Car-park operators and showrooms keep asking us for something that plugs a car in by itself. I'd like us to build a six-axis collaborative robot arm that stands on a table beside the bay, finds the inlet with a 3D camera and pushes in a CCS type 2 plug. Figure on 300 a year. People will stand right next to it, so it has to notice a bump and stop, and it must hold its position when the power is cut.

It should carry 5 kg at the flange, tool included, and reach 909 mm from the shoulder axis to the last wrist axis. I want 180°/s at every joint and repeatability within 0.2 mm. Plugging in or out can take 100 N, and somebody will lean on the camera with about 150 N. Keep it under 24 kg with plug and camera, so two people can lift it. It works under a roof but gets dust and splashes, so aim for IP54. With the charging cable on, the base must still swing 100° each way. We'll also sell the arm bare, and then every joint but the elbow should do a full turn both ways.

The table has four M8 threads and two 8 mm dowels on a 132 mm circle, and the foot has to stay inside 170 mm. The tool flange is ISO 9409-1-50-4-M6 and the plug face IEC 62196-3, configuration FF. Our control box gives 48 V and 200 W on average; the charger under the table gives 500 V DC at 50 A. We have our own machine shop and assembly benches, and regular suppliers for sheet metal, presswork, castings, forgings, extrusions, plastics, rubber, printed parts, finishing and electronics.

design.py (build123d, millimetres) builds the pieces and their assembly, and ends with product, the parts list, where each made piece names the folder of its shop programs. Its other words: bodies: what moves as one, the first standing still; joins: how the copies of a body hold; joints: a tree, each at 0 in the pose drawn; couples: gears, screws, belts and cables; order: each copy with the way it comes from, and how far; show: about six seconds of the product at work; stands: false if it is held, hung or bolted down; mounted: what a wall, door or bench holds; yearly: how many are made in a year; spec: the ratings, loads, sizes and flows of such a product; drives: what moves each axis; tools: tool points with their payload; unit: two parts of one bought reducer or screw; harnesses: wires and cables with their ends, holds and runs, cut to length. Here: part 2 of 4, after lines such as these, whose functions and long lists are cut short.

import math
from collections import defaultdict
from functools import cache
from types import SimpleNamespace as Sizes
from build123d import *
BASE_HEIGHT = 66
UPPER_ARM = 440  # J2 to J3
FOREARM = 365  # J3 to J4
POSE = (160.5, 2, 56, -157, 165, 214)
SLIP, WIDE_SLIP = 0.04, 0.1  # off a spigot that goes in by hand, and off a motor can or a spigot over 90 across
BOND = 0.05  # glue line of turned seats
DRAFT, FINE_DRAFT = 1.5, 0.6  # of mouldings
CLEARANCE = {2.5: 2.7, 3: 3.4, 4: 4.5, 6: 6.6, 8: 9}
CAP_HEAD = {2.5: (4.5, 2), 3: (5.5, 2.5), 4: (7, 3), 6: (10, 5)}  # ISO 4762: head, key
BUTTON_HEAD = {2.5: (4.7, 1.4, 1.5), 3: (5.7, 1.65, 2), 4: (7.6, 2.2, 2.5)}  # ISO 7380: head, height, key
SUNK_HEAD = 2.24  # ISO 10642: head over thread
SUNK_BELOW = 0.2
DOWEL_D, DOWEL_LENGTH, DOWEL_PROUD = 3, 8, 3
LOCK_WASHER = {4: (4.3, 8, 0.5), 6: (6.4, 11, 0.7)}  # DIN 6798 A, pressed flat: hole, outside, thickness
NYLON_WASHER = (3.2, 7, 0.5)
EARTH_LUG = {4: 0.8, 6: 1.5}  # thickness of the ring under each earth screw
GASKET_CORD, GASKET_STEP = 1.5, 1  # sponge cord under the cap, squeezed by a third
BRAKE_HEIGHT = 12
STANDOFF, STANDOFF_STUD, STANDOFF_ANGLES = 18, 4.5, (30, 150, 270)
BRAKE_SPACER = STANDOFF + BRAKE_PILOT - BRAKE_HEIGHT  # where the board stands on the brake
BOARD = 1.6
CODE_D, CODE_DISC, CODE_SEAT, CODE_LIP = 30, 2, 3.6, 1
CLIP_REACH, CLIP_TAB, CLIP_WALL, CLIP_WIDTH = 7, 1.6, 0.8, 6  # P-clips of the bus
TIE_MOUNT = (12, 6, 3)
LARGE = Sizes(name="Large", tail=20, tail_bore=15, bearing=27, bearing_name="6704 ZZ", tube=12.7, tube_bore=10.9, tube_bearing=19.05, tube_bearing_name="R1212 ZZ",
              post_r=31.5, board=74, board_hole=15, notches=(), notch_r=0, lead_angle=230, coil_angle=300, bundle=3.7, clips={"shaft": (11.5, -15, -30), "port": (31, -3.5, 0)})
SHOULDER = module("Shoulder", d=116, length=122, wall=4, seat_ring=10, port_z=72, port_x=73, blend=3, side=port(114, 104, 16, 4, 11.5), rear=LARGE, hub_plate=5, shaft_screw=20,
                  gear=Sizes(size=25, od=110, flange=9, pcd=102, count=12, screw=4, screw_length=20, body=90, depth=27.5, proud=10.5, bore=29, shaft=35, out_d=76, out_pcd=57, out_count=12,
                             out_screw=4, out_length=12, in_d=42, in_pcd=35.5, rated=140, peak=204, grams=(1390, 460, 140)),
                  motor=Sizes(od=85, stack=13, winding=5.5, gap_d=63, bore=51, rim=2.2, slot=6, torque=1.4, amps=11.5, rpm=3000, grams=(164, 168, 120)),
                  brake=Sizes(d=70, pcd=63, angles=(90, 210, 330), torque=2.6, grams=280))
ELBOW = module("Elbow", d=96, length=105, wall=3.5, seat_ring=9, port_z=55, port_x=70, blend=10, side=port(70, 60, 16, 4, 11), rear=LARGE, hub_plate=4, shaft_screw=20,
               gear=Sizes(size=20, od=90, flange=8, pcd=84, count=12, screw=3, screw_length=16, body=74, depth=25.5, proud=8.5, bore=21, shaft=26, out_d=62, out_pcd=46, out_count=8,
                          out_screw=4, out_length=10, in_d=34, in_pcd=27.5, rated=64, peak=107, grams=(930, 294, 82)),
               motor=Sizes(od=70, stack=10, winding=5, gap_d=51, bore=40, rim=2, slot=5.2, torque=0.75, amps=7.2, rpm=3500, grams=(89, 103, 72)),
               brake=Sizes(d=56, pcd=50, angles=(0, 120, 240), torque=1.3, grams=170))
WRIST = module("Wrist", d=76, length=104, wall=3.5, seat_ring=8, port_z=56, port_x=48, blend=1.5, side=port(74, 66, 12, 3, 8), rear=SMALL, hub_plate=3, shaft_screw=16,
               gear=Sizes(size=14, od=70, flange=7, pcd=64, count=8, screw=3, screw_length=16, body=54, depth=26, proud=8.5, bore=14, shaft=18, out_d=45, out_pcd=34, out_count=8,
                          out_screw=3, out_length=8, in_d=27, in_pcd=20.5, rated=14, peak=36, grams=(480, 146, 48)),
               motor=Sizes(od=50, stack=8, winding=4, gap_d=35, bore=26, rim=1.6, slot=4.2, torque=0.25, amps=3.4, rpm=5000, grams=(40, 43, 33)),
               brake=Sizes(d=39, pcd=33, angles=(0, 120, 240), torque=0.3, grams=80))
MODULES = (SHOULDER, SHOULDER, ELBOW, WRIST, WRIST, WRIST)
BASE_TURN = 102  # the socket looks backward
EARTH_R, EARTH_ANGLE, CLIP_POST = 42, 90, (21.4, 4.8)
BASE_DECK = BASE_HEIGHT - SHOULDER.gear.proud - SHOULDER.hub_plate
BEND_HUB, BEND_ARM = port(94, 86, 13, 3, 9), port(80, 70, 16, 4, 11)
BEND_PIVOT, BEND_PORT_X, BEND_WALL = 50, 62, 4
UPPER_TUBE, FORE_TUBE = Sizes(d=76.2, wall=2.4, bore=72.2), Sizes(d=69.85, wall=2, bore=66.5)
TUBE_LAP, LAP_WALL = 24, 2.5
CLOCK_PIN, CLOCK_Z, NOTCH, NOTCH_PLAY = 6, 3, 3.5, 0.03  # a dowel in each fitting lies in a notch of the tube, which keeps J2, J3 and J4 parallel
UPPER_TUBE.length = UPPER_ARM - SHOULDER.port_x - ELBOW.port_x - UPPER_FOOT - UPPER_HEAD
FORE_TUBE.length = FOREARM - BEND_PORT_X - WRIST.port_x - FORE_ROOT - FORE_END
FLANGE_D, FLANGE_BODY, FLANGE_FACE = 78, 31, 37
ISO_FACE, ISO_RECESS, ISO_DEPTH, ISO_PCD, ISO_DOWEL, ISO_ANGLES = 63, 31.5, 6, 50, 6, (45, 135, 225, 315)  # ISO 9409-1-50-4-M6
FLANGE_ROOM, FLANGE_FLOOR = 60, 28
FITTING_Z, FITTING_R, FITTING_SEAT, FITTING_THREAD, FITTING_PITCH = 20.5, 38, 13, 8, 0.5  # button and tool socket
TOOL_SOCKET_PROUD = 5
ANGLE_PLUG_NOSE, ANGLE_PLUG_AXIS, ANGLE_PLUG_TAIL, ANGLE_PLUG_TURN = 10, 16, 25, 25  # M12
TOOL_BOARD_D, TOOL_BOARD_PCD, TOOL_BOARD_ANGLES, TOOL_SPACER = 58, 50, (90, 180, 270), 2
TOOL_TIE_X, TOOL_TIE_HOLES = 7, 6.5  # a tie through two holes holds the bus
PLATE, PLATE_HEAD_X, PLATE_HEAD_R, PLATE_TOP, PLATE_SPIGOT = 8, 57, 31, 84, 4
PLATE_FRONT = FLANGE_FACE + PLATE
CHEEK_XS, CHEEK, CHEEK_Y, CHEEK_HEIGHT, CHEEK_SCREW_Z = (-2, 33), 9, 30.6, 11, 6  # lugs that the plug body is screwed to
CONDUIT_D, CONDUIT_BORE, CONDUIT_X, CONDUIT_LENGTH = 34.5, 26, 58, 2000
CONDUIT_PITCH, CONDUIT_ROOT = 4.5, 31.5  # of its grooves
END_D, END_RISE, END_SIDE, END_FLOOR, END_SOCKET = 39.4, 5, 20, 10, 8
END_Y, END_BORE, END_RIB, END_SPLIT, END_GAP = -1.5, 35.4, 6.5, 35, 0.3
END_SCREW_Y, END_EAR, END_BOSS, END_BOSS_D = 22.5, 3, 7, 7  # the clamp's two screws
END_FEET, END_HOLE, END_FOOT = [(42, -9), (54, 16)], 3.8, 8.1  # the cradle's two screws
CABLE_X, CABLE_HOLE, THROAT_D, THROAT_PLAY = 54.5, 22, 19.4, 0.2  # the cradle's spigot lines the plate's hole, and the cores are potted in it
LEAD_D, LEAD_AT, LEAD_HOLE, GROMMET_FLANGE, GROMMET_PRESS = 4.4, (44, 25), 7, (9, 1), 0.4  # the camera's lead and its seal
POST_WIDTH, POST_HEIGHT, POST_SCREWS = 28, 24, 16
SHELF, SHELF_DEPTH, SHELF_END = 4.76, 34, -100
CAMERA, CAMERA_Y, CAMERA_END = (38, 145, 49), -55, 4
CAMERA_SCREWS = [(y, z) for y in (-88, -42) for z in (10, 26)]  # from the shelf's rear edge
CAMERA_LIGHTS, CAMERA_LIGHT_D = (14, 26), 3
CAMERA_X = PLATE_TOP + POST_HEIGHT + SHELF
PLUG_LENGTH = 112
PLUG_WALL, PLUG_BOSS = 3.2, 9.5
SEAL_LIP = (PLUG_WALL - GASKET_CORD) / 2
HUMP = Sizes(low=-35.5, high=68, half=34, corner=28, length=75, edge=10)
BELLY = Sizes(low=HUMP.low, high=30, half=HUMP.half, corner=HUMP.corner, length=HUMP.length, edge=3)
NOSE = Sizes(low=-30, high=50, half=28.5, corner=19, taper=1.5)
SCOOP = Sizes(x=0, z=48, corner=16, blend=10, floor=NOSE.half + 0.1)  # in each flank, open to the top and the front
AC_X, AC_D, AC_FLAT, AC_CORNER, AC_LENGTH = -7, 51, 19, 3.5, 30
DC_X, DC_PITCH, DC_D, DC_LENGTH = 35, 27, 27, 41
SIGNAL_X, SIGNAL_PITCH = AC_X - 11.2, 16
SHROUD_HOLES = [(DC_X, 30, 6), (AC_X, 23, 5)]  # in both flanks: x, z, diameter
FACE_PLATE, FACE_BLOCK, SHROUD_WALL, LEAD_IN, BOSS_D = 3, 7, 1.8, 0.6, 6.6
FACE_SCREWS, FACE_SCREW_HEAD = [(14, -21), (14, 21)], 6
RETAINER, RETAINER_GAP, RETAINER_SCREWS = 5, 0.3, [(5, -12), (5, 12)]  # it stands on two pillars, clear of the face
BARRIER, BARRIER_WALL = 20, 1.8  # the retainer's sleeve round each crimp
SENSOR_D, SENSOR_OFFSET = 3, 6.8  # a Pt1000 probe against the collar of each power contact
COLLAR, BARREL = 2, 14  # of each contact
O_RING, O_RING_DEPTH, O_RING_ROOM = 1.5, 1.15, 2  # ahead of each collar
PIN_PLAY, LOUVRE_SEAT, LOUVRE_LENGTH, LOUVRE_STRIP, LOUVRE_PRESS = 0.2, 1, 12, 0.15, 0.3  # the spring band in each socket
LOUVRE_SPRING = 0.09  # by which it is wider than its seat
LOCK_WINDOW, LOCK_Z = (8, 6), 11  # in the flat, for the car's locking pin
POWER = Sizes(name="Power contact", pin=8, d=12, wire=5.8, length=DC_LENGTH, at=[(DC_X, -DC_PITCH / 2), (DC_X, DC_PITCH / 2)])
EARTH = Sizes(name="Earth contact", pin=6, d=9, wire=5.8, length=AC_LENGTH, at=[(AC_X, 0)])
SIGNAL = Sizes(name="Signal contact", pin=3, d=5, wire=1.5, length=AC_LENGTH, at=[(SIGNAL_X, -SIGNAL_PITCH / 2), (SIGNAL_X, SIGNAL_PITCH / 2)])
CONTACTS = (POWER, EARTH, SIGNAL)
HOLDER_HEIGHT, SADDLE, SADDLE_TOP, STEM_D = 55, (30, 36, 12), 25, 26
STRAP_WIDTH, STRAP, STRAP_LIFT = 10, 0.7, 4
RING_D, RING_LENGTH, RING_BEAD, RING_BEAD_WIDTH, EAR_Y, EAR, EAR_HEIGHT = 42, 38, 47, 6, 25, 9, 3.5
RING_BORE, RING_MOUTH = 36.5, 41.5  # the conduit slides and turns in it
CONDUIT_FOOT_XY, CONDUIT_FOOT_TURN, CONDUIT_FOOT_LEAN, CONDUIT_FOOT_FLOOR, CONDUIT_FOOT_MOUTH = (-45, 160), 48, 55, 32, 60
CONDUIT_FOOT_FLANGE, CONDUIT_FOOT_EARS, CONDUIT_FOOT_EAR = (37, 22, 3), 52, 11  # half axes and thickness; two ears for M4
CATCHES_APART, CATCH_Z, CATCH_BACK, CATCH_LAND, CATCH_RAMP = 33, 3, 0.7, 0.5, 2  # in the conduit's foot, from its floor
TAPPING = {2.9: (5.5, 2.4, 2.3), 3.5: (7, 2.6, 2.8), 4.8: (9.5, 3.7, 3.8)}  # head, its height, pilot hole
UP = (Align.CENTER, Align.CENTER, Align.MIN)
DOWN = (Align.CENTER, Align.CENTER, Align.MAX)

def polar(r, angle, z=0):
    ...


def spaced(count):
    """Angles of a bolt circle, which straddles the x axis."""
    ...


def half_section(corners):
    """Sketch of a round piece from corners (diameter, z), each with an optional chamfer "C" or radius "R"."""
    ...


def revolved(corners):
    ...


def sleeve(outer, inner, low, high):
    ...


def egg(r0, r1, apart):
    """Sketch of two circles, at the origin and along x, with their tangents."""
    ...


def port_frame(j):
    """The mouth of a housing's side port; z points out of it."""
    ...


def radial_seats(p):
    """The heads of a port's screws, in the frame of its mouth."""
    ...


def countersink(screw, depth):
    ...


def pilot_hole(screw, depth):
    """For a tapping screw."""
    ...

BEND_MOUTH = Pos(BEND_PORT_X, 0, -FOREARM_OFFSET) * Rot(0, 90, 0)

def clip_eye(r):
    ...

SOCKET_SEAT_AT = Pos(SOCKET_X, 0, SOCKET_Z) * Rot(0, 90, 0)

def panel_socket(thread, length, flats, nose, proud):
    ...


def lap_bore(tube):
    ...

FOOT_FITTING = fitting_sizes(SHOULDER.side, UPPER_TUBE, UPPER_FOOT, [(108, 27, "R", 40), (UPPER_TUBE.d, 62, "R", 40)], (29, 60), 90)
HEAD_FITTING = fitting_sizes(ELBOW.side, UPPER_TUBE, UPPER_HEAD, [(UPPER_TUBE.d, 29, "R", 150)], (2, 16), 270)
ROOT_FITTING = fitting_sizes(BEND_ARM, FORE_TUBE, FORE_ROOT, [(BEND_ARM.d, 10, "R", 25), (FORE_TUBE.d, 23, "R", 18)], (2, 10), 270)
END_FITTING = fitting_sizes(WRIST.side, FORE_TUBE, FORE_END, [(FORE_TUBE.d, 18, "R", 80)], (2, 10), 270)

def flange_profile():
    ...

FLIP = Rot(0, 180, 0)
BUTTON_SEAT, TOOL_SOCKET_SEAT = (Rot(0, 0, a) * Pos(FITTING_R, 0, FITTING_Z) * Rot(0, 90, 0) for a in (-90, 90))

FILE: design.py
def make_tool_flange():
    p = WRIST.side
    with BuildPart() as flange:
        revolve(Plane.XZ * half_section(flange_profile()), Axis.Z)
        add([FLIP * seat * countersink(p.screw, 4) for seat in radial_seats(p)], mode=Mode.SUBTRACT)
        with Locations(*[polar(ISO_PCD / 2, a, FLANGE_FLOOR) for a in ISO_ANGLES]):
            Cylinder(6 / 2, FLANGE_FACE - FLANGE_FLOOR, align=UP, mode=Mode.SUBTRACT)
        with Locations((ISO_PCD / 2, 0, FLANGE_FACE)):
            Cylinder(ISO_DOWEL / 2, ISO_DEPTH, align=DOWN, mode=Mode.SUBTRACT)
        with Locations(*[polar(TOOL_BOARD_PCD / 2, a, FLANGE_FLOOR) for a in TOOL_BOARD_ANGLES]):
            Cylinder(2.5 / 2, 5.5, align=UP, mode=Mode.SUBTRACT)
        with Locations(BUTTON_SEAT, TOOL_SOCKET_SEAT):
            Cylinder(FITTING_SEAT / 2, 2, align=UP, mode=Mode.SUBTRACT)
            Cylinder(FITTING_THREAD / 2, 10, align=DOWN, mode=Mode.SUBTRACT)
    return flange.part


TOOL_BOARD_SCREWS = [polar(TOOL_BOARD_PCD / 2, a)[:2] for a in TOOL_BOARD_ANGLES]
TOOL_TIE = [(TOOL_TIE_X, side * TOOL_TIE_HOLES / 2) for side in (-1, 1)]


def make_tool_board():
    with BuildPart() as board:
        with BuildSketch():
            Circle(TOOL_BOARD_D / 2)
            with Locations(*TOOL_BOARD_SCREWS, *TOOL_TIE):
                Circle(CLEARANCE[2.5] / 2, mode=Mode.SUBTRACT)
        extrude(amount=BOARD)
    return board.part


def make_spacer(length):
    return sleeve(5, CLEARANCE[2.5], 0, length)


def make_button():
    return revolved([(0, -9), (FITTING_THREAD, -9), (FITTING_THREAD, 0), (11, 0), (11, 1.5, "C", 0.5), (8, 1.5), (8, 2.2, "R", 0.5), (0, 2.2)])


def make_tool_socket():
    return panel_socket(FITTING_THREAD, 9, 10, 8, TOOL_SOCKET_PROUD)


def make_socket_cap():
    return revolved([(0, 1.5), (10, 1.5, "C", 0.5), (10, -3), (FITTING_THREAD, -3), (FITTING_THREAD, 0), (0, 0)])


def make_angle_plug():
    """M12 plug with a coupling nut; its lead leaves along +x."""
    with BuildPart() as plug:
        add(revolved([(0, -3), (ANGLE_PLUG_NOSE, -3), (ANGLE_PLUG_NOSE, 0), (14.5, 0), (14.5, 8), (13, 8), (13, ANGLE_PLUG_AXIS + 6.5, "R", 2), (0, ANGLE_PLUG_AXIS + 6.5)]))
        with Locations(Pos(0, 0, ANGLE_PLUG_AXIS) * Rot(0, 90, 0)):
            Cone(5.5, 4, ANGLE_PLUG_TAIL, align=UP)
    return plug.part


# ================================================================ adapter and camera
def plate_outline():
    with BuildSketch() as outline:
        add(egg(FLANGE_D / 2, PLATE_HEAD_R, PLATE_HEAD_X))
        with Locations((PLATE_TOP, 0)):  # the flat that the camera post stands on
            Rectangle(PLATE_HEAD_R, FLANGE_D, align=(Align.MIN, Align.CENTER), mode=Mode.SUBTRACT)
    return outline.sketch


def cheek_outlines():
    with BuildSketch() as cheeks:
        with Locations(*[(x, side * (CHEEK_Y - CHEEK / 2)) for x in CHEEK_XS for side in (-1, 1)]):
            RectangleRounded(CHEEK, CHEEK, 1.5)
    return cheeks.sketch


def cheek_seats(y):
    """The plug body's four side screws, at y from the middle; z counts from the plate's front."""
    return [Pos(x, side * y, CHEEK_SCREW_Z) * Rot(-90 * side, 0, 0) for x in CHEEK_XS for side in (-1, 1)]


# z runs from the plate's back out along the conduit, and the clamp lies on the +x side
END_ON_PLATE = Pos(CONDUIT_X, END_Y) * Rot(-END_SIDE, 0, 0) * Rot(0, -END_RISE, 0) * Rot(180, 0, 0) * Rot(0, 0, END_SPLIT)
END_SEATS = [Pos(x, y, PLATE) for x, y in END_FEET]
END_SCREWS = [Pos(0, side * END_SCREW_Y, END_FLOOR + (END_SOCKET + END_GAP) / 2) * Rot(0, 90, 0) for side in (-1, 1)]
POST_SEATS = [Pos(PLATE_TOP, side * POST_SCREWS / 2, PLATE / 2) * Rot(0, 90, 0) for side in (-1, 1)]


def make_adapter_plate():
    with BuildPart() as plate:
        extrude(plate_outline(), amount=PLATE)
        extrude(Plane.XY.offset(PLATE) * cheek_outlines(), amount=CHEEK_HEIGHT)
        add(revolved([(0, 0), (ISO_RECESS - SLIP, 0), (ISO_RECESS - SLIP, -PLATE_SPIGOT, "C", 0.5), (0, -PLATE_SPIGOT)]))  # ISO 9409-1-50-4-M6
        with Locations(*[polar(ISO_PCD / 2, a) for a in ISO_ANGLES]):
            Hole(CLEARANCE[6] / 2)
        Hole(6 / 2)  # for the earth screw, on a pad that is masked for anodising
        with Locations(*RETAINER_SCREWS):
            Hole(4 / 2)
        with Locations((ISO_PCD / 2, 0)):
            Hole(ISO_DOWEL / 2 + 0.01)
        with Locations((CABLE_X, 0)):
            Hole(CABLE_HOLE / 2)
        with Locations(LEAD_AT):
            Hole(LEAD_HOLE / 2)
        with Locations(*END_SEATS):
            Hole(END_HOLE / 2)
        with Locations(*[Pos(0, 0, PLATE) * seat for seat in cheek_seats(CHEEK_Y)]):
            Cylinder(3 / 2, CHEEK, align=DOWN, mode=Mode.SUBTRACT)
        with Locations(*POST_SEATS):
            Cylinder(4 / 2, 7.5, align=DOWN, mode=Mode.SUBTRACT)
    return plate.part


def make_cable_grommet():
    """Squeezed between the camera's lead and the plate, with its flange inside the plug."""
    (flange, thick), shank = GROMMET_FLANGE, LEAD_HOLE + GROMMET_PRESS
    return revolved([(LEAD_D, 0), (shank, 0, "C", 0.6), (shank, PLATE), (flange, PLATE), (flange, PLATE + thick), (LEAD_D, PLATE + thick, "C", 0.5)])


def end_room():
    """The conduit's seat, with a rib for each of its last two grooves."""
    crest, mouth = CONDUIT_ROOT + 0.5, END_FLOOR + END_SOCKET
    ribs = [(d, END_FLOOR + z + dz) for z in (END_RIB - CONDUIT_PITCH, END_RIB) for d, dz in ((END_BORE, -0.9), (crest, -0.6), (crest, 0.6), (END_BORE, 0.9))]
    return revolved([(0, END_FLOOR), (END_BORE, END_FLOOR), *ribs, (END_BORE, mouth), (0, mouth)])


def end_outside(start):
    mouth = END_FLOOR + END_SOCKET
    return revolved([(0, start), (END_D, start), (END_D, mouth, "R", 1), (0, mouth)])


def end_ears():
    """Across the socket, on the plane where cradle and clamp meet."""
    with BuildSketch(Plane.YZ) as ears:
        with Locations((0, END_SCREWS[0].position.Z)):
            SlotCenterToCenter(2 * END_SCREW_Y, END_BOSS_D)
    return ears.sketch


def make_end_cradle():
    """Lies under z = 0, the plate's back: a wedge with half the conduit's socket, and a spigot through the plate."""
    neck, top = CABLE_HOLE - THROAT_PLAY, PLATE - SUNK_BELOW
    with BuildPart() as cradle:
        add(END_ON_PLATE * end_outside(-END_FLOOR))
        with Locations(*END_FEET):
            Cylinder(END_BOSS_D / 2 + 0.3, END_FOOT + 1.5, align=DOWN)
        with Locations(END_ON_PLATE * Pos(0, 0, END_FLOOR)):
            Box(END_D, 2 * END_D, 2 * END_SOCKET, align=(Align.MIN, Align.CENTER, Align.MIN), mode=Mode.SUBTRACT)
        extrude(END_ON_PLATE * end_ears(), amount=-END_BOSS)
        with Locations(*[END_ON_PLATE * at for at in END_SCREWS]):
            add(pilot_hole(2.9, END_BOSS), mode=Mode.SUBTRACT)
        split(bisect_by=Plane.XY, keep=Keep.BOTTOM)
        add(END_ON_PLATE * end_room(), mode=Mode.SUBTRACT)
        with Locations((CABLE_X, 0)):
            add(revolved([(THROAT_D, 0), (neck, 0), (neck, top, "C", 0.4), (THROAT_D, top)]))
        with BuildSketch():
            with Locations((CABLE_X, 0)):
                Circle(THROAT_D / 2)
        with BuildSketch(Plane(END_ON_PLATE * Pos(0, 0, END_FLOOR) * Rot(180, 0, END_SPLIT))):
            Circle(CONDUIT_BORE / 2 - 1)
        loft(mode=Mode.SUBTRACT)
        with Locations(*END_FEET):
            add(pilot_hole(3.5, END_FOOT), mode=Mode.SUBTRACT)
        Cylinder(FLANGE_D / 2 + END_GAP, END_D, align=DOWN, mode=Mode.SUBTRACT)  # clear of the tool flange
    return cradle.part


def make_end_clamp():
    with BuildPart() as clamp:
        add(end_outside(END_FLOOR + END_GAP))
        split(bisect_by=Plane.YZ)
        extrude(end_ears(), amount=END_EAR)
        with Locations(*END_SCREWS):
            Hole(CLEARANCE[3] / 2)
        add(end_room(), mode=Mode.SUBTRACT)
    return clamp.part


def make_camera_post():
    with BuildPart() as post:
        with BuildSketch():
            RectangleRounded(PLATE, POST_WIDTH, 1)
            with Locations((0, -POST_SCREWS / 2), (0, POST_SCREWS / 2)):
                Circle(CLEARANCE[4] / 2, mode=Mode.SUBTRACT)
        extrude(amount=POST_HEIGHT)
    return post.part


SHELF_BACK = PLATE / 2 + 3  # behind the post's screws


def shelf_outline():
    """x runs backward from the post's screws, y across the tool."""
    with BuildSketch() as outline:
        with Locations((SHELF_BACK - SHELF_DEPTH / 2, (SHELF_END + POST_WIDTH / 2 + 4) / 2)):
            RectangleRounded(SHELF_DEPTH, POST_WIDTH / 2 + 4 - SHELF_END, 3)
    return outline.sketch


def make_camera_shelf():
    with BuildPart() as shelf:
        extrude(shelf_outline(), amount=SHELF)
        with Locations(*[(SHELF_BACK - z, y) for y, z in CAMERA_SCREWS]):
            Hole(CLEARANCE[4] / 2)
        with Locations(*[(0, side * POST_SCREWS / 2, SHELF - SUNK_BELOW) for side in (-1, 1)]):
            add(countersink(4, SHELF), mode=Mode.SUBTRACT)
    return shelf.part


def make_camera():
    """Stands on x = 0, with its back on z = 0."""
    high, wide, deep = CAMERA
    with BuildPart() as case:
        Box(high, wide - 2 * CAMERA_END, deep, align=(Align.MIN, Align.CENTER, Align.MIN))
        fillet(case.edges().filter_by(Axis.Y), 2)
        with BuildSketch(Plane.XY.offset(deep)):
            with Locations((high / 2, 0)):
                RectangleRounded(high - 8, wide - 18, 4)
        extrude(amount=-1.5, mode=Mode.SUBTRACT)
        with Locations(*[(high / 2, y, deep - 1.5) for y in (-48, 0, 48)]):  # two lenses and the projector
            Cone(6, 10, 6, align=DOWN, mode=Mode.SUBTRACT)
        with Locations(*[Pos(0, y - CAMERA_Y, z) * Rot(0, 90, 0) for y, z in CAMERA_SCREWS]):
            Cylinder(4 / 2, 8, align=UP, mode=Mode.SUBTRACT)
        with Locations(*[(high / 2, y) for y in CAMERA_LIGHTS]):
            Cylinder(CAMERA_LIGHT_D / 2, 2, align=UP, mode=Mode.SUBTRACT)
    return case.part


def make_camera_light():
    return revolved([(0, 2), (CAMERA_LIGHT_D, 2), (CAMERA_LIGHT_D, -0.5, "R", 0.4), (0, -0.5)])


def make_camera_end():
    high, _, deep = CAMERA
    with BuildPart() as end:
        Box(high, CAMERA_END, deep, align=(Align.MIN, Align.CENTER, Align.MIN))
        fillet(end.edges().filter_by(Axis.Y), 2)
    return end.part


CAMERA_SOCKET = Pos(CAMERA[0] / 2, CAMERA_END / 2, 9) * Rot(-90, 0, 180 - ANGLE_PLUG_TURN)  # M12, X-coded


def make_camera_socket_end():
    with BuildPart() as end:
        add(make_camera_end())
        with Locations(CAMERA_SOCKET):
            Cylinder(ANGLE_PLUG_NOSE / 2, 3, align=DOWN, mode=Mode.SUBTRACT)
    return end.part


def make_camera_window():
    high, wide, deep = CAMERA
    with BuildPart() as window:
        with BuildSketch(Plane.XY.offset(deep)):
            with Locations((high / 2, 0)):
                RectangleRounded(high - 8, wide - 18, 4)
        extrude(amount=-1.5)
    return window.part


# ================================================================ charging plug
def plug_section(s, inset=0):
    with BuildSketch() as section:
        with Locations(((s.low + s.high) / 2, 0)):
            RectangleRounded(s.high - s.low - 2 * inset, 2 * (s.half - inset), s.corner - inset)
    return section.sketch


def block_outline(play=0):
    """Round the backs of the contacts' sleeves."""
    with BuildSketch() as outline:
        with Locations((DC_X, 0)):
            SlotCenterToCenter(DC_PITCH, 18 + 2 * play, rotation=90)
        with Locations(((DC_X + SIGNAL_X - 6) / 2, 0)):
            RectangleRounded(DC_X - SIGNAL_X + 6 + 2 * play, SIGNAL_PITCH + 12 + 2 * play, 6 + play)
    return outline.sketch


NOSE_GROWTH = (PLUG_LENGTH - SCOOP.z) * math.tan(math.radians(NOSE.taper))
PLUG_ENDS = {"rear": (Plane.XY, HUMP, -1), "front": (Plane.XY.offset(PLUG_LENGTH), NOSE, 1)}


def scoop(grown=0):
    """What is taken out of the +y flank."""
    with BuildPart() as hollow:
        with BuildSketch(Plane.XZ.offset(grown - SCOOP.floor)):
            with Locations((SCOOP.x - grown, SCOOP.z - grown)):
                RectangleRounded(PLUG_LENGTH, PLUG_LENGTH, SCOOP.corner + grown, align=(Align.MIN, Align.MIN))
        extrude(amount=-2 * SCOOP.blend)
        fillet(hollow.faces().sort_by(Axis.Y)[0].edges(), SCOOP.blend + grown)
    return hollow.part


def plug_bulge(s, inset):
    with BuildPart() as bulge:
        extrude(plug_section(s, inset), amount=s.length - inset)
        fillet(bulge.faces().sort_by(Axis.Z)[-1].edges(), max(s.edge - inset, PLUG_WALL / 2))
    return bulge.part


def plug_form(inset=0):
    """The hump, which steps down all round to the nose, with a scoop in each flank; inset by a wall, it is the inside."""
    with BuildPart() as form:
        add([plug_bulge(HUMP, inset), plug_bulge(BELLY, inset)])
        extrude(Plane.XY.offset(SCOOP.z) * plug_section(NOSE, inset - NOSE_GROWTH), amount=PLUG_LENGTH - SCOOP.z - inset, taper=NOSE.taper)
        add([scoop(inset), scoop(inset).mirror(Plane.XZ)], mode=Mode.SUBTRACT)
    return form.part


def seal_ring(end, high):
    """Stands on the floor of the groove in the body's rear or front face"""
    level, row, outward = PLUG_ENDS[end]
    with BuildPart() as ring:
        with BuildSketch(level.offset(-outward * GASKET_STEP)):
            add(plug_section(row, SEAL_LIP))
            add(plug_section(row, SEAL_LIP + GASKET_CORD), mode=Mode.SUBTRACT)
        extrude(amount=outward * high)
    return ring.part


def make_plug_gasket(end):
    return seal_ring(end, GASKET_CORD)


def make_plug_body():
    front = PLUG_ENDS["front"][0]
    with BuildPart() as body:
        add(plug_form())
        add(plug_form(PLUG_WALL), mode=Mode.SUBTRACT)
        with BuildSketch(front):  # bosses for the face's screws
            with Locations(*FACE_SCREWS):
                RectangleRounded(BOSS_D, 2 * (NOSE.half - FACE_SCREWS[1][1] - 1), 2)
        extrude(amount=-PLUG_BOSS)
        extrude(front * block_outline(0.3), amount=-PLUG_WALL, mode=Mode.SUBTRACT)
        with Locations(*[(x, y, PLUG_LENGTH) for x, y in FACE_SCREWS]):
            add(pilot_hole(2.9, PLUG_BOSS - 1.5), mode=Mode.SUBTRACT)
        add([seal_ring(end, GASKET_STEP) for end in PLUG_ENDS], mode=Mode.SUBTRACT)
        with Locations(*cheek_seats(HUMP.half - 0.6)):
            Cylinder(CLEARANCE[3] / 2, 2 * PLUG_WALL, align=DOWN, mode=Mode.SUBTRACT)
            Cylinder(NYLON_WASHER[1] / 2 + 0.2, 2, align=UP, mode=Mode.SUBTRACT)
    return body.part


def shroud_outlines(wall=0):
    with BuildSketch() as shrouds:
        with Locations((AC_X, 0)):
            Circle(AC_D / 2 - wall)
        with Locations((AC_X - AC_FLAT + wall, 0)):
            Rectangle(AC_D, AC_D, align=(Align.MAX, Align.CENTER), mode=Mode.SUBTRACT)
        fillet(shrouds.vertices().group_by(Axis.X)[0], AC_CORNER - wall)
        with Locations((DC_X, 0)):
            SlotCenterToCenter(DC_PITCH, DC_D - 2 * wall, rotation=90)
    return shrouds.sketch


def shroud_hollow(outline, length):
    with BuildPart() as hollow:
        extrude(Plane.XY.offset(length) * outline, amount=FACE_PLATE - length, taper=FINE_DRAFT)
        fillet(hollow.faces().sort_by(Axis.Z)[0].edges(), SHROUD_WALL / 2)
    return hollow.part


def contact_way(c):
    """The seat of a contact and its O-ring, from the back of its sleeve to the ledge that its tip stops on."""
    back, seal, step = RETAINER_GAP - FACE_BLOCK, c.d + 2 * O_RING_DEPTH, COLLAR + O_RING_ROOM - FACE_BLOCK
    return revolved([(0, back), (seal + 1.2, back), (seal, back + 1.2), (seal, step), (c.d + 1, step), (c.d + 0.2, c.length - 3.5), (0, c.length - 3.5)])


def shroud_holes(side):
    """Through the shrouds' walls on one flank."""
    with BuildPart() as holes:
        for (x, z, d), flank in zip(SHROUD_HOLES, ((DC_PITCH + DC_D) / 2, AC_D / 2)):
            with Locations(Pos(x, side * (flank - 2 * SHROUD_WALL), z) * Rot(-90 * side, 0, 0)):
                Cone(d / 2, d / 2 + 1, AC_D, align=UP)
    return holes.part


def lock_window():
    with BuildPart() as window:
        with BuildSketch(Plane.YZ.offset(AC_X - AC_FLAT + SHROUD_WALL + 0.5)):
            with Locations((0, LOCK_Z)):
                RectangleRounded(*LOCK_WINDOW, 1)
        extrude(amount=-AC_D - 5, taper=-DRAFT)
    return window.part


def make_plug_face():
    """IEC 62196-3 FF: two shrouds, with a sleeve round each contact."""
    with BuildPart() as face:
        extrude(plug_section(NOSE), amount=FACE_PLATE)
        for outer, inner, length in zip(shroud_outlines().faces().sort_by(Axis.X), shroud_outlines(SHROUD_WALL).faces().sort_by(Axis.X), (AC_LENGTH, DC_LENGTH)):
            extrude(outer, amount=length, taper=FINE_DRAFT)
            chamfer(face.faces().sort_by(Axis.Z)[-1].edges(), LEAD_IN)
            add(shroud_hollow(inner, length), mode=Mode.SUBTRACT)
            chamfer(face.faces().sort_by(Axis.Z)[-1].inner_wires()[0].edges(), LEAD_IN)
        back = RETAINER_GAP - FACE_BLOCK
        for c in CONTACTS:
            with Locations(*c.at):
                add(revolved([(0, back), (c.d + 5.7, back), (c.d + 6, 0), (c.d + 4.2, 0), (c.d + 3.4, c.length - 1, "C", LEAD_IN), (0, c.length - 1)]))
        add([lock_window(), shroud_holes(-1), shroud_holes(1)], mode=Mode.SUBTRACT)
        for c in CONTACTS:
            with Locations(*c.at):
                add(contact_way(c), mode=Mode.SUBTRACT)
                add(revolved([(0, 0), (c.pin + 0.6, 0), (c.pin + 0.6, c.length - 2), (c.pin + 2.6, c.length - 1), (0, c.length - 1)]), mode=Mode.SUBTRACT)
        with Locations(*[(x, y, FACE_PLATE) for x, y in FACE_SCREWS]):
            CounterSinkHole(CLEARANCE[3] / 2, FACE_SCREW_HEAD / 2 + SUNK_BELOW, FACE_PLATE, 90)
    return face.part


SENSORS = [(x - SENSOR_OFFSET, y) for x, y in POWER.at]


def make_contact_retainer():
    """The collars bear on z = 0, and a sleeve stands round each crimp, out to the core's insulation"""
    with BuildPart() as plate:
        with BuildSketch():
            add(block_outline())
        extrude(amount=RETAINER, taper=DRAFT)
        with Locations(*RETAINER_SCREWS):
            Cone(5.5, 5.3, RETAINER, align=UP)
        for c in CONTACTS:
            with Locations(*c.at):
                Cone(c.wire / 2 + 1.9 + BARRIER_WALL, c.wire / 2 + 1.6 + BARRIER_WALL, BARRIER, align=UP)
        with Locations(*SENSORS):
            Cone(SENSOR_D / 2 + 0.3 + BARRIER_WALL, SENSOR_D / 2 + BARRIER_WALL, BARRIER, align=UP)
        for d, centres in (*((c.wire + 2.8, c.at) for c in CONTACTS), (SENSOR_D + BOND, SENSORS)):
            with Locations(*centres):
                Cone(d / 2, d / 2 + 0.2, BARRIER, align=UP, mode=Mode.SUBTRACT)
        with Locations(*RETAINER_SCREWS):
            Cone(CLEARANCE[4] / 2 - 0.1, CLEARANCE[4] / 2, RETAINER, align=UP, mode=Mode.SUBTRACT)
    return plate.part


def make_contact_sensor():
    return revolved([(0, 0), (SENSOR_D, 0, "C", 0.3), (SENSOR_D, BARRIER), (0, BARRIER)])


def make_o_ring(c):
    with BuildPart() as ring:
        Torus((c.d + O_RING) / 2, O_RING / 2)
    return ring.part


def contact_sizes(c):
    """The socket's tip, from the collar's back, and how deep the pin and the wire go in."""
    tip = FACE_BLOCK + c.length - 4
    return tip, tip - 11, min(BARREL - 2, 5 * c.wire)


def contact_profile(c):
    """Socket, collar and crimp barrel; the ledge of the face's sleeve keeps the spring band in its counterbore."""
    tip, pin_depth, wire_depth = contact_sizes(c)
    seat, bore = c.pin + LOUVRE_SEAT, c.pin + PIN_PLAY
    return [(c.wire, -BARREL), (c.wire + 2.4, -BARREL, "C", 0.3), (c.wire + 2.4, 0), (c.d + 2, 0), (c.d + 2, COLLAR), (c.d, COLLAR), (c.d, tip, "C", 0.3), (seat, tip),
            (seat, tip - LOUVRE_LENGTH), (bore, tip - LOUVRE_LENGTH), (bore, tip - pin_depth), (0, tip - pin_depth), (0, wire_depth - BARREL), (c.wire, wire_depth - BARREL)]


def make_contact_band(c):
    """Its louvres bow inward, to less than the inlet's pin."""
    tip, seat, waist = contact_sizes(c)[0], c.pin + LOUVRE_SEAT + LOUVRE_SPRING, c.pin - LOUVRE_PRESS + 2 * LOUVRE_STRIP
    outside = [(seat, tip - LOUVRE_LENGTH), (seat, tip - LOUVRE_LENGTH + 1.5), (waist, tip - LOUVRE_LENGTH / 2), (seat, tip - 1.5), (seat, tip)]
    with BuildPart() as louvres:
        add(revolved([*outside, *[(d - 2 * LOUVRE_STRIP, z) for d, z in reversed(outside)]]))
        with Locations((0, 0, tip - LOUVRE_LENGTH / 2)):
            with PolarLocations(c.pin / 2, c.pin + 3):
                Box(2, 0.4, LOUVRE_LENGTH - 4, mode=Mode.SUBTRACT)
    return louvres.part


def make_power_contact():
    return revolved(contact_profile(POWER))


def make_earth_contact():
    return revolved(contact_profile(EARTH))


def make_signal_contact():
    return revolved(contact_profile(SIGNAL))


# ================================================================ conduit holders
def strap_loop(tube, out=0):
    """Sketch of the way round the arm's tube and over the saddle's bridge."""
    r = tube.d / 2
    return Plane(origin=(0, 0, -r), x_dir=(0, 0, 1), z_dir=(1, 0, 0)) * egg(r + out, r - 3 + out, STRAP_LIFT + 3)


def saddle_underside(tube):
    """The arm's tube, and a pocket on each side of the strap"""
    with BuildPart() as cuts:
        with Locations(Pos(0, 0, -tube.d / 2) * Rot(0, 90, 0)):
            Cylinder(tube.d / 2, 2 * SADDLE[0])
        with BuildSketch(Plane.XY.offset(-5)):
            with GridLocations(STRAP_WIDTH + 10.6, 0, 2, 1):
                SlotOverall(SADDLE[1] - 6, 4.2, rotation=90)
        extrude(amount=SADDLE[2] + 2)
    return cuts.part


def saddle(tube):
    long, wide, high = SADDLE
    with BuildPart() as tunnel:
        with BuildSketch(Plane.XZ):
            RectangleRounded(STRAP_WIDTH + 1, 2 * (high - 3), 1)
        extrude(amount=wide, both=True)
        extrude(strap_loop(tube), amount=long, both=True, mode=Mode.SUBTRACT)
    with BuildPart() as foot:
        with BuildSketch(Plane.XZ):
            RectangleRounded(long, 2 * high, 3)
        extrude(amount=wide / 2, both=True)
        add(revolved([(0, high - 1), (STEM_D - 5, high - 1), (STEM_D - 5, SADDLE_TOP - 5.5), (STEM_D + 4, SADDLE_TOP - 3.5), (STEM_D + 4, SADDLE_TOP, "C", 1), (0, SADDLE_TOP)]))
        add([saddle_underside(tube), tunnel.part], mode=Mode.SUBTRACT)
        with Locations((0, 0, SADDLE_TOP)):  # for the screw that the cradle swivels on
            add(pilot_hole(4.8, SADDLE_TOP - high), mode=Mode.SUBTRACT)
    return foot.part


def make_upper_arm_saddle():
    return saddle(UPPER_TUBE)


def make_forearm_saddle():
    return saddle(FORE_TUBE)


def make_hose_clamp(tube):
    with BuildPart() as clamp:
        extrude(strap_loop(tube, STRAP), amount=STRAP_WIDTH / 2, both=True)
        extrude(strap_loop(tube), amount=STRAP_WIDTH / 2, both=True, mode=Mode.SUBTRACT)
        with Locations(Pos(0, 0, -tube.d / 2) * Rot(50, 0, 0) * Pos(0, 0, -tube.d / 2 - 3.7) * Rot(90, 0, 0)):  # worm housing and screw
            Box(STRAP_WIDTH + 1, 7, 12)
            Box(STRAP_WIDTH + 1 - 2 * STRAP, 7 - 2 * STRAP, 12, mode=Mode.SUBTRACT)
            add(sleeve(6, 4, -6, 11))
    return clamp.part


def ring_bore():
    """Flares in one arc from its middle to both ends, so that the conduit slides through it bent or askew."""
    end = RING_LENGTH / 2 + 1
    with BuildPart() as bore:
        with BuildSketch():
            with BuildLine():
                ThreePointArc((-end, RING_MOUTH / 2), (0, RING_BORE / 2), (end, RING_MOUTH / 2))
                Polyline((end, RING_MOUTH / 2), (end, 0), (-end, 0), (-end, RING_MOUTH / 2))
            make_face()
        revolve(axis=Axis.X)
    return bore.part


def holder_half(side):
    """Half of the ring round the conduit, with a bead at each end and an ear on each side; the conduit runs along x."""
    end, bead = RING_LENGTH / 2, RING_LENGTH / 2 - RING_BEAD_WIDTH
    rim = [(RING_D, bead - 1), (RING_BEAD, bead, "R", 1.5), (RING_BEAD, end - 1.5, "R", 1.5), (CONDUIT_D - 1, end + 0.3)]
    ring = revolved([*[(d, -z, *edge) for d, z, *edge in reversed(rim)], *rim])
    with BuildPart() as half:
        for ear in (-1, 1):
            with BuildSketch():
                with Locations(Rot(0, 0, 90 * ear)):
                    add(egg(EAR / 2 + 1, EAR / 2, EAR_Y))
            extrude(amount=side * EAR_HEIGHT)
        with Locations(Rot(0, 90, 0)):
            add(ring)
        split(bisect_by=Plane.XY, keep=Keep.TOP if side > 0 else Keep.BOTTOM)
    return half.part


CRADLE_FOOT, CRADLE_FLOOR, EAR_BOSS = SADDLE_TOP - HOLDER_HEIGHT, 4, 13


def cradle_holes():
    """For the screw that the cradle swivels on, and for the clamp's two."""
    with BuildPart() as holes:
        add(revolved([(0, CRADLE_FOOT), (5.2, CRADLE_FOOT), (5.2, CRADLE_FOOT + CRADLE_FLOOR), (15, CRADLE_FOOT + CRADLE_FLOOR), (16, 0), (0, 0)]))
        with Locations((0, -EAR_Y), (0, EAR_Y)):
            add(pilot_hole(3.5, EAR_BOSS))
    return holes.part


def make_holder_cradle():
    with BuildPart() as cradle:
        add(holder_half(-1))
        add(revolved([(0, CRADLE_FOOT), (STEM_D + 4, CRADLE_FOOT, "C", 1), (STEM_D + 4, CRADLE_FOOT + 3.5), (STEM_D - 5, CRADLE_FOOT + 5.5), (STEM_D - 5, -16), (0, -16)]))
        with Locations((0, -EAR_Y), (0, EAR_Y)):
            Cylinder(EAR / 2 - 1, EAR_BOSS, align=DOWN)
        add(ring_bore(), mode=Mode.SUBTRACT)
        add(cradle_holes(), mode=Mode.SUBTRACT)
    return cradle.part


def clamp_holes():
    return [Pos(0, side * EAR_Y) * revolved([(0, 0), (4, 0), (4, EAR_HEIGHT), (0, EAR_HEIGHT)]) for side in (-1, 1)]


def make_holder_clamp():
    with BuildPart() as clamp:
        add(holder_half(1))
        add(ring_bore(), mode=Mode.SUBTRACT)
        add(clamp_holes(), mode=Mode.SUBTRACT)
    return clamp.part


CONDUIT_FOOT_AXIS = Rot(0, CONDUIT_FOOT_LEAN, 0)

def make_conduit_foot():
    """A leaning socket over the table's hole. The conduit goes oval between two ramped catches, and springs back with them in its last groove"""
    (long, wide, thick), floor, mouth = CONDUIT_FOOT_FLANGE, CONDUIT_FOOT_FLOOR, CONDUIT_FOOT_MOUTH
    with BuildPart() as bore:
        add(revolved([(0, -floor), (CONDUIT_BORE, -floor), (CONDUIT_BORE, floor), (END_BORE, floor), (END_BORE, mouth), (0, mouth)]))
        with BuildSketch(Plane.YZ):
            with Locations((0, floor + CATCH_Z)):
                Polygon((END_BORE / 2, -CATCH_BACK), (END_D / 2, 0), (END_BORE / 2, CATCH_LAND + CATCH_RAMP), (CATCHES_APART / 2, CATCH_LAND), (CATCHES_APART / 2, 0), align=None)
            mirror(about=Plane.YZ)
        extrude(amount=END_BORE / 2, both=True, mode=Mode.SUBTRACT)
    with BuildPart() as foot:
        add(CONDUIT_FOOT_AXIS * revolved([(0, -floor), (END_D, -floor), (END_D, mouth, "R", 1), (0, mouth)]))
        split(bisect_by=Plane.XY)
        with BuildSketch():
            Ellipse(long, wide)
            SlotCenterToCenter(CONDUIT_FOOT_EARS, CONDUIT_FOOT_EAR, rotation=90)
            with GridLocations(0, CONDUIT_FOOT_EARS, 1, 2):
                Circle(CLEARANCE[4] / 2, mode=Mode.SUBTRACT)
        extrude(amount=thick)
        add(CONDUIT_FOOT_AXIS * bore.part, mode=Mode.SUBTRACT)
        with BuildSketch():  # the mouth over the table stands square
            Ellipse(CONDUIT_BORE / 2 / math.cos(math.radians(CONDUIT_FOOT_LEAN)) + thick, CONDUIT_BORE / 2 + 1)
        extrude(amount=thick - 1, mode=Mode.SUBTRACT)
    return foot.part


# ================================================================ standard parts
@cache
def make_fastener(standard, d, length):
    with BuildPart() as part:
        if standard == "ISO2338":
            add(revolved([(0, 0), (d, 0, "C", d / 10), (d, length, "C", d / 10), (0, length)]))
            return part.part
        if standard == "ISO4762":
            (head, key), top = CAP_HEAD[d], d
            corners = [(d, 0), (head, 0), (head, top, "C", d / 10)]
        elif standard == "ISO10642":
            head, key, top = SUNK_HEAD * d, BUTTON_HEAD[d][2], 0
            corners = [(d, (d - head) / 2), (head, 0)]
        elif standard == "ISO7380":
            head, top, key = BUTTON_HEAD[d]
            corners = [(d, 0), (head, 0), (head, 0.2 * top), (0.85 * head, 0.65 * top), (0.55 * head, top)]
        else:
            (head, top, _), key = TAPPING[d], 0.7 * d
            corners = [(d, 0), (head, 0), (head, top, "C", 0.4 * top)]
        add(revolved([(0, -length), (d, -length, "C", d / 10), *corners, (0, top)]))
        with BuildSketch(Plane.XY.offset(top)):
            RegularPolygon(key / 2, 6, major_radius=False)
        extrude(amount=-0.42 * d, mode=Mode.SUBTRACT)
    return part.part


def make_face_screw():
    with BuildPart() as screw:
        add(revolved([(0, -10), (3, -10, "C", 0.5), (3, (3 - FACE_SCREW_HEAD) / 2), (FACE_SCREW_HEAD, 0), (0, 0)]))
        with BuildSketch():
            RegularPolygon(1, 6, major_radius=False)
        extrude(amount=-1.3, mode=Mode.SUBTRACT)
    return screw.part


def make_nut():
    with BuildPart() as nut:
        with BuildSketch():
            RegularPolygon(5 / 2, 6, major_radius=False)
            Circle(2.5 / 2, mode=Mode.SUBTRACT)
        extrude(amount=2)
    return nut.part


def make_nylon_washer():
    hole, outside, thick = NYLON_WASHER
    return sleeve(outside, hole, 0, thick)


def make_lock_washer(d):
    hole, outside, thick = LOCK_WASHER[d]
    with BuildPart() as washer:
        add(sleeve(outside, hole, 0, thick))
        with PolarLocations(outside / 2, 12):
            Box(d / 2, 0.4, thick, align=UP, mode=Mode.SUBTRACT)
    return washer.part


# ================================================================ frames of the pose
# CASE: a joint's housing; OUTPUT: the same seam, turned with what the joint's output is screwed to
def carried_by(output, j):
    """The housing whose side port sits on that output."""
    return output * port_frame(j).inverse()


BASE_AT = Rot(0, 0, BASE_TURN)
CASE, OUTPUT = {}, {}
OUTPUT[1], CASE[1] = Pos(0, 0, BASE_HEIGHT) * BASE_AT, Pos(0, 0, BASE_HEIGHT) * Rot(0, 0, POSE[0])
OUTPUT[2] = CASE[1] * port_frame(SHOULDER)
CASE[2] = OUTPUT[2] * Rot(0, 0, 180 + POSE[1])
UPPER_AT = CASE[2] * port_frame(SHOULDER)
NECK_AT = UPPER_AT * Pos(0, 0, UPPER_ARM - SHOULDER.port_x - ELBOW.port_x) * Rot(180, 0, 0)
CASE[3] = carried_by(NECK_AT, ELBOW)
OUTPUT[3] = CASE[3] * Rot(0, 0, POSE[2])
FORE_AT = OUTPUT[3] * BEND_MOUTH
CUFF_AT = FORE_AT * Pos(0, 0, FOREARM - BEND_PORT_X - WRIST.port_x) * FLIP
CASE[4] = carried_by(CUFF_AT, WRIST)
OUTPUT[4] = CASE[4] * Rot(0, 0, POSE[3])
CASE[5] = carried_by(OUTPUT[4], WRIST)
OUTPUT[5] = CASE[5] * Rot(0, 0, POSE[4])
CASE[6] = carried_by(OUTPUT[5], WRIST)
OUTPUT[6] = CASE[6] * Rot(0, 0, POSE[5])
TOOL = OUTPUT[6] * FLIP
TOOL_BOARD_AT = TOOL * Pos(0, 0, FLANGE_FLOOR - TOOL_SPACER) * Rot(180, 0, 0)
PLUG_AT = TOOL * Pos(0, 0, PLATE_FRONT)
FACE_AT = PLUG_AT * Pos(0, 0, PLUG_LENGTH)
POST_AT = TOOL * Pos(PLATE_TOP, 0, FLANGE_FACE + PLATE / 2) * Rot(0, 90, 0)
SHELF_AT = POST_AT * Pos(0, 0, POST_HEIGHT)
CAMERA_AT = TOOL * Pos(CAMERA_X, CAMERA_Y, FLANGE_FACE + PLATE / 2 - SHELF_BACK)
CAMERA_PLUG_AT = CAMERA_AT * Pos(0, (CAMERA[1] - CAMERA_END) / 2) * CAMERA_SOCKET
PLATE_AT = TOOL * Pos(0, 0, FLANGE_FACE)
END_AT = PLATE_AT * END_ON_PLATE
RETAINER_AT = FACE_AT * Pos(0, 0, -FACE_BLOCK) * Rot(180, 0, 0)


def on_tube(arm, tube, along, around):
    return arm * Rot(0, 0, around) * Pos(tube.d / 2, 0, along) * Rot(0, 90, 180)


# link, saddle, tube, its place (from the port, round the tube), and the swivel of the ring
HOLDERS = [("upper arm", "Upper arm", UPPER_TUBE, on_tube(UPPER_AT, UPPER_TUBE, 245, 72), -4),
           ("forearm", "Forearm", FORE_TUBE, on_tube(FORE_AT, FORE_TUBE, 46, 88), -20),
           ("forearm", "Forearm", FORE_TUBE, on_tube(FORE_AT, FORE_TUBE, 192, 88), -6)]
RINGS = [at * Pos(0, 0, HOLDER_HEIGHT) * Rot(0, 0, swivel) for *_, at, swivel in HOLDERS]
CONDUIT_FOOT_AT = Pos(*CONDUIT_FOOT_XY) * Rot(0, 0, CONDUIT_FOOT_TURN)

# ================================================================ every copy, its link and its step
LINKS = ("base", "shoulder", "upper arm", "forearm", "wrist 2", "wrist 3", "tool")
CASE_LINK = dict(zip(range(1, 7), ("shoulder", "upper arm", "upper arm", "forearm", "wrist 2", "wrist 3")))
OUTPUT_LINK = dict(zip(range(1, 7), ("base", "shoulder", "forearm", "wrist 2", "wrist 3", "tool")))
FASTENER_NAMES = {"ISO4762": "Cap screw M", "ISO10642": "Sunk screw M", "ISO7380": "Button screw M", "TAPPING": "Tapping screw ", "ISO2338": "Dowel "}
PLACES, FASTENERS, JOINS, HOLDS = defaultdict(list), {}, [], {}
BODIES = defaultdict(list, {link: [] for link in LINKS})


def point(frame, x=0, y=0, z=0):
    return [round(v, 4) for v in (frame * Pos(x, y, z)).position]


def way(frame, x=0, y=0, z=1):
    return [round(v, 6) for v in ((frame * Pos(x, y, z)).position - frame.position).normalized()]


def place(piece, body, *frames):
    """Adds copies of a piece to a body, and gives their names."""
    names = [f"{piece}-{len(PLACES[piece]) + k + 1}" for k in range(len(frames))]
    PLACES[piece] += frames
    BODIES[body] += names
    return names


def of_joint(k, piece):
    """The copy of a module's piece that is in joint k."""
    return f"{MODULES[k - 1].name} {piece}-{MODULES[:k].count(MODULES[k - 1])}"


def join(first, second, how):
    JOINS.append([first[0], second[0], how])


def fit(names, frame, travel):
    """A step of assembly along the frame's z, from the side that travel's sign gives."""
    return {"put": names, "from": way(frame, z=travel), "travel": abs(travel)}


def aside(name, steps, frame, travel):
    return [{"group": name, "steps": steps}, fit([f"@{name}"], frame, travel)]


def fastener(standard, d, length, body, *seats):
    piece = f"{FASTENER_NAMES[standard]}{d}x{length}"
    FASTENERS[piece] = (standard, d, length)
    return place(piece, body, *seats)


def screw_in(standard, d, length, body, seats):
    """Screws that point the same way go in at one step. Threads in metal get medium thread locker, which also seals them."""
    steps = {}
    for name, seat in zip(fastener(standard, d, length, body, *seats), seats):
        steps.setdefault(tuple(round(v, 3) for v in way(seat)), fit([], seat, length + 2))["put"].append(name)
    return list(steps.values())


def close_port(p, body, mouth):
    return screw_in("ISO10642", p.screw, p.screw_length, body, [mouth * seat for seat in radial_seats(p)])


def earth_screw(d, length, body, pad):
    """It stays dry, and a serrated washer locks it on the ring, which lies on bare metal."""
    on_ring = pad * Pos(0, 0, EARTH_LUG[d])
    return [fit(place(f"Lock washer M{d}", body, on_ring), pad, 10), *screw_in("ISO4762", d, length, body, [on_ring * Pos(0, 0, LOCK_WASHER[d][2])])]


def clip_at(k, which):
    """On top of a post of joint k's board."""
    j = MODULES[k - 1]
    x, y, turn = j.rear.clips[which]
    return CASE[k] * Pos(x, y, j.board_z + BOARD + STANDOFF) * Rot(0, 0, turn)


def close_clip(name, r, body, at):
    clip = place(f"{r.name} cable clip", body, at)
    HOLDS[name] = {"by": clip[0], "at": point(at, *clip_eye(r)), "along": way(at, 1, 0, 0), "after": clip[0]}
    return [fit(clip, at, 30), fit(fastener("ISO7380", 2.5, 6, body, at * Pos(0, 0, CLIP_TAB)), at, 30)]


def tie_mount(name, r, body, on, frame, bore, z):
    """Bonded in a bore, on the frame's +x side."""
    at = frame * Pos(bore / 2, 0, z) * Rot(0, -90, 0)
    mount = place("Tie mount", body, at)
    join(mount, on, "glue")
    HOLDS[name] = {"tie": mount[0], "at": point(at, z=TIE_MOUNT[2] + r.bundle / 2 + 0.6), "along": way(at, 1, 0, 0)}
    return fit(mount, frame, 40)


def joint_module(k):
    """Builds joint k on the bench: the drive from the seam end, then brake, encoders and board from the cap end."""
    j, case, out, link, out_link, spinning = MODULES[k - 1], CASE[k], OUTPUT[k], CASE_LINK[k], OUTPUT_LINK[k], f"J{k} rotor"
    g, r, size = j.gear, j.rear, j.name
    shell, can, dust = (place(f"{size} {piece}", link, case) for piece in ("housing", "motor can", "dust ring"))
    stator, windings = (place(f"{size} {piece}", link, case) for piece in ("stator", "windings"))
    reducer, output, wave = place(f"{size} reducer case", link, case), place(f"{size} reducer output", out_link, out), place(f"{size} wave generator", spinning, case)
    shaft, rotor = (place(f"{size} {piece}", spinning, case) for piece in ("rotor shaft", "rotor"))
    rear_outer, rear_inner = (place(f"{r.name} shaft bearing {race}", body, case * Pos(0, 0, j.web_z)) for race, body in (("outer", link), ("inner", spinning)))
    tube_outer, tube_inner = (place(f"{r.name} tube bearing {race}", body, case * Pos(0, 0, j.input_z)) for race, body in (("outer", spinning), ("inner", out_link)))
    bush, tube = place(f"{size} cable bush", out_link, out), place(f"{size} cable tube", out_link, out * Pos(0, 0, j.tube_z))
    guard = place(f"{r.name} tube grommet", out_link, out * Pos(0, 0, j.tube_z + j.tube_length + CODE_LIP))
    dowel = fastener("ISO2338", DOWEL_D, DOWEL_LENGTH, out_link, out * Pos(g.out_pcd / 2, 0, -g.proud - DOWEL_PROUD))
    flange = place("Base", out_link, BASE_AT) if k == 1 else place(f"{size} hub", out_link, out)
    brake = place(f"{size} brake", link, case * Pos(0, 0, j.brake_z)) + place(f"{size} brake disc", spinning, case * Pos(0, 0, j.brake_z))
    brake_hub = place(f"{r.name} brake hub", spinning, case * Pos(0, 0, j.flat_z))
    motor_ring = place(f"{r.name} motor encoder ring", spinning, case * Pos(0, 0, j.motor_ring_z))
    output_ring = place(f"{r.name} output encoder ring", out_link, out * Pos(0, 0, j.output_ring_z))
    posts = [case * Rot(0, 0, a) * Pos(r.post_r, 0, j.can_end) for a in STANDOFF_ANGLES]
    if j.board_on_brake:
        stands, board_screw = place("Brake spacer", link, *[post * Pos(0, 0, STANDOFF - BRAKE_SPACER) for post in posts]), ("ISO4762", 2.5, 25)
    else:
        stands, board_screw = place("Standoff", link, *posts), ("ISO7380", 2.5, 6)
    board, seats = place(f"{r.name} drive board", link, case * Pos(0, 0, j.board_z)), [post * Pos(0, 0, STANDOFF + BOARD) for post in posts]
    feet = [clip_at(k, which) * Pos(0, 0, -STANDOFF) for which in r.clips]
    clip_posts = fit(place("Standoff", link, *feet), case, 30)
    if r is LARGE:
        nuts = fit(place("Nut M2.5", link, *[foot * Pos(0, 0, -BOARD) * FLIP for foot in feet]), case, -5)
        fit_board = [*aside(f"J{k} board", [{"put": board}, clip_posts, nuts], case, 45), *screw_in(*board_screw, link, seats)]
    else:  # the clip's post takes the place of the third screw
        fit_board = [fit(board, case, 45), *screw_in(*board_screw, link, seats[:2]), clip_posts, tie_mount(f"J{k} port", r, link, shell, case, j.d - 2 * j.wall, j.board_z + TIE_MOUNT[0])]
    join(dowel, output, "press")  # m6 in H7, drawn at its nominal size
    join(guard, tube, "press")
    for pair in ((rear_outer, can), (rear_inner, shaft), (tube_outer, shaft), (tube_inner, tube), (tube, bush), (bush, output),
                 (stator, can), (rotor, shaft), (motor_ring, shaft), (output_ring, tube), (dust, shell), (brake_hub, shaft)):
        join(*pair, "glue")
    return [{"put": shell},
            *aside(f"J{k} stator", [{"put": can}, fit(rear_outer + rear_inner, case, -65), fit(stator + windings, case, -65)], case, -j.can_end - 5),
            *aside(f"J{k} gear", [{"put": reducer + output + wave}, fit(dowel, case, -10),  # pressed in first, with the output's pilot held in a collet
                                  *aside(f"J{k} shaft", [{"put": shaft}, fit(tube_outer + tube_inner, case, -12), fit(rotor, case, 50)], case, 10),
                                  *screw_in("ISO4762", 3, j.shaft_screw, spinning, [case * Pos(polar(g.in_pcd / 2, a, j.shaft_head_z)) for a in spaced(6)])], case, -j.board_z),
            *screw_in("ISO4762", g.screw, g.screw_length, link, [case * Pos(polar(g.pcd / 2, a, j.flange_z)) * FLIP for a in spaced(g.count)]),
            fit(dust, case, -20),
            *aside(f"J{k} tube", [{"put": bush}, fit(tube, case, 15)], case, -j.tube_length - 10),
            fit(flange, case, -20),
            *screw_in("ISO4762", g.out_screw, g.out_length, out_link, [out * Pos(polar(g.out_pcd / 2, a, -g.proud - j.hub_plate)) * FLIP for a in spaced(g.out_count)]),
            fit(brake_hub, case, 65), fit(brake, case, 65),
            *screw_in("ISO4762", 2.5, 12, link, [case * Pos(polar(j.brake.pcd / 2, a, j.brake_z + BRAKE_HEIGHT - 4)) for a in j.brake.angles]),
            fit(motor_ring, case, 50), fit(stands, case, 65), *fit_board, fit(output_ring, case, 40), fit(guard, case, 40)]


def bonded_arm(name, link, near, far, cap_side):
    """near, far: each fitting's name, sizes and frame; cap_side: the turn to the side along which the bus runs."""
    (_, first, start), ends = near, []
    tube = place(f"{name} tube", link, start * Pos(0, 0, first.length) * Rot(0, 0, first.pin_angle))
    for (piece, f, at), turn in zip((near, far), cap_side):
        socket, pin = place(f"{name} {piece}", link, at), fastener("ISO2338", DOWEL_D, CLOCK_PIN, link, at * f.pin * Pos(0, 0, -CLOCK_PIN))
        join(pin, socket, "press")  # m6 in H7, drawn at its nominal size
        join(tube, socket, "glue")
        mount = tie_mount(f"{link} {piece}", LARGE, link, socket, at * Rot(0, 0, turn), lap_bore(f.tube), f.length + TUBE_LAP - TIE_MOUNT[0] + 2)
        HOLDS[f"{link} {piece}"]["after"] = mount["put"][0]  # the bus is tied in while the arm lies on the bench
        ends.append([{"put": socket}, fit(pin, at * f.pin, 10), mount])
    return [*ends[0], fit(tube, start, 30), *aside(f"{link} {far[0]}", ends[1], start, 30)]


def tool_flange():
    posts = [TOOL * Pos(polar(TOOL_BOARD_PCD / 2, a, FLANGE_FLOOR)) * FLIP for a in TOOL_BOARD_ANGLES]
    return [{"put": place("Tool flange", "tool", TOOL)}, fit(place("Board spacer", "tool", *posts), TOOL, -30), fit(place("Tool board", "tool", TOOL_BOARD_AT), TOOL, -30),
            *screw_in("ISO7380", 2.5, 8, "tool", [post * Pos(0, 0, TOOL_SPACER + BOARD) for post in posts]),
            fit(place("Teach button", "tool", TOOL * BUTTON_SEAT), TOOL * BUTTON_SEAT, 15), fit(place("Tool socket", "tool", TOOL * TOOL_SOCKET_SEAT), TOOL * TOOL_SOCKET_SEAT, 15)]


CLIP_AT = BASE_AT * Pos(*CLIP_POST, BASE_DECK - STANDOFF) * Rot(180, 0, 0)
EARTH_AT = BASE_AT * Pos(polar(EARTH_R, EARTH_ANGLE, BASE_DECK)) * Rot(180, 0, 0)


def arm():
    """Joins the modules and the two arms, from the base outward, and closes the clips on the bus."""
    steps = [{"group": "J1", "steps": joint_module(1)}, {"put": ["@J1"]}, fit(place("Base socket", "base", BASE_AT * SOCKET_SEAT_AT), BASE_AT * SOCKET_SEAT_AT, 20),
             *earth_screw(4, 8, "base", EARTH_AT), fit(place("Standoff", "base", CLIP_AT * Pos(0, 0, -STANDOFF)), CLIP_AT, 40), *close_clip("base", LARGE, "base", CLIP_AT)]
    steps += aside("J2", joint_module(2), OUTPUT[2], 30) + close_port(SHOULDER.side, "shoulder", OUTPUT[2])
    upper_arm = bonded_arm("Upper arm", "upper arm", ("foot", FOOT_FITTING, UPPER_AT), ("head", HEAD_FITTING, NECK_AT), (180, 180))
    steps += aside("upper arm", upper_arm, UPPER_AT, 25) + close_port(SHOULDER.side, "upper arm", UPPER_AT)
    steps += aside("J3", joint_module(3), UPPER_AT, 25) + close_port(ELBOW.side, "upper arm", NECK_AT)
    forearm = bonded_arm("Forearm", "forearm", ("root", ROOT_FITTING, FORE_AT), ("end", END_FITTING, CUFF_AT), (0, 180))
    forearm += [fit(place("Elbow bend", "forearm", OUTPUT[3]), FORE_AT, -25)] + close_port(BEND_ARM, "forearm", FORE_AT)
    steps += aside("forearm", forearm, OUTPUT[3], -25) + close_port(BEND_HUB, "forearm", OUTPUT[3])
    steps += aside("J4", joint_module(4), FORE_AT, 20) + close_port(WRIST.side, "forearm", CUFF_AT)
    for k in (5, 6):
        steps += aside(f"J{k}", joint_module(k), OUTPUT[k - 1], -25) + close_port(WRIST.side, CASE_LINK[k], OUTPUT[k - 1])
    steps += aside("flange", tool_flange(), TOOL, 25) + close_port(WRIST.side, "tool", OUTPUT[6])
    for k, j in enumerate(MODULES, 1):
        for which in j.rear.clips:
            steps += close_clip(f"J{k} {which}", j.rear, CASE_LINK[k], clip_at(k, which))
    return steps
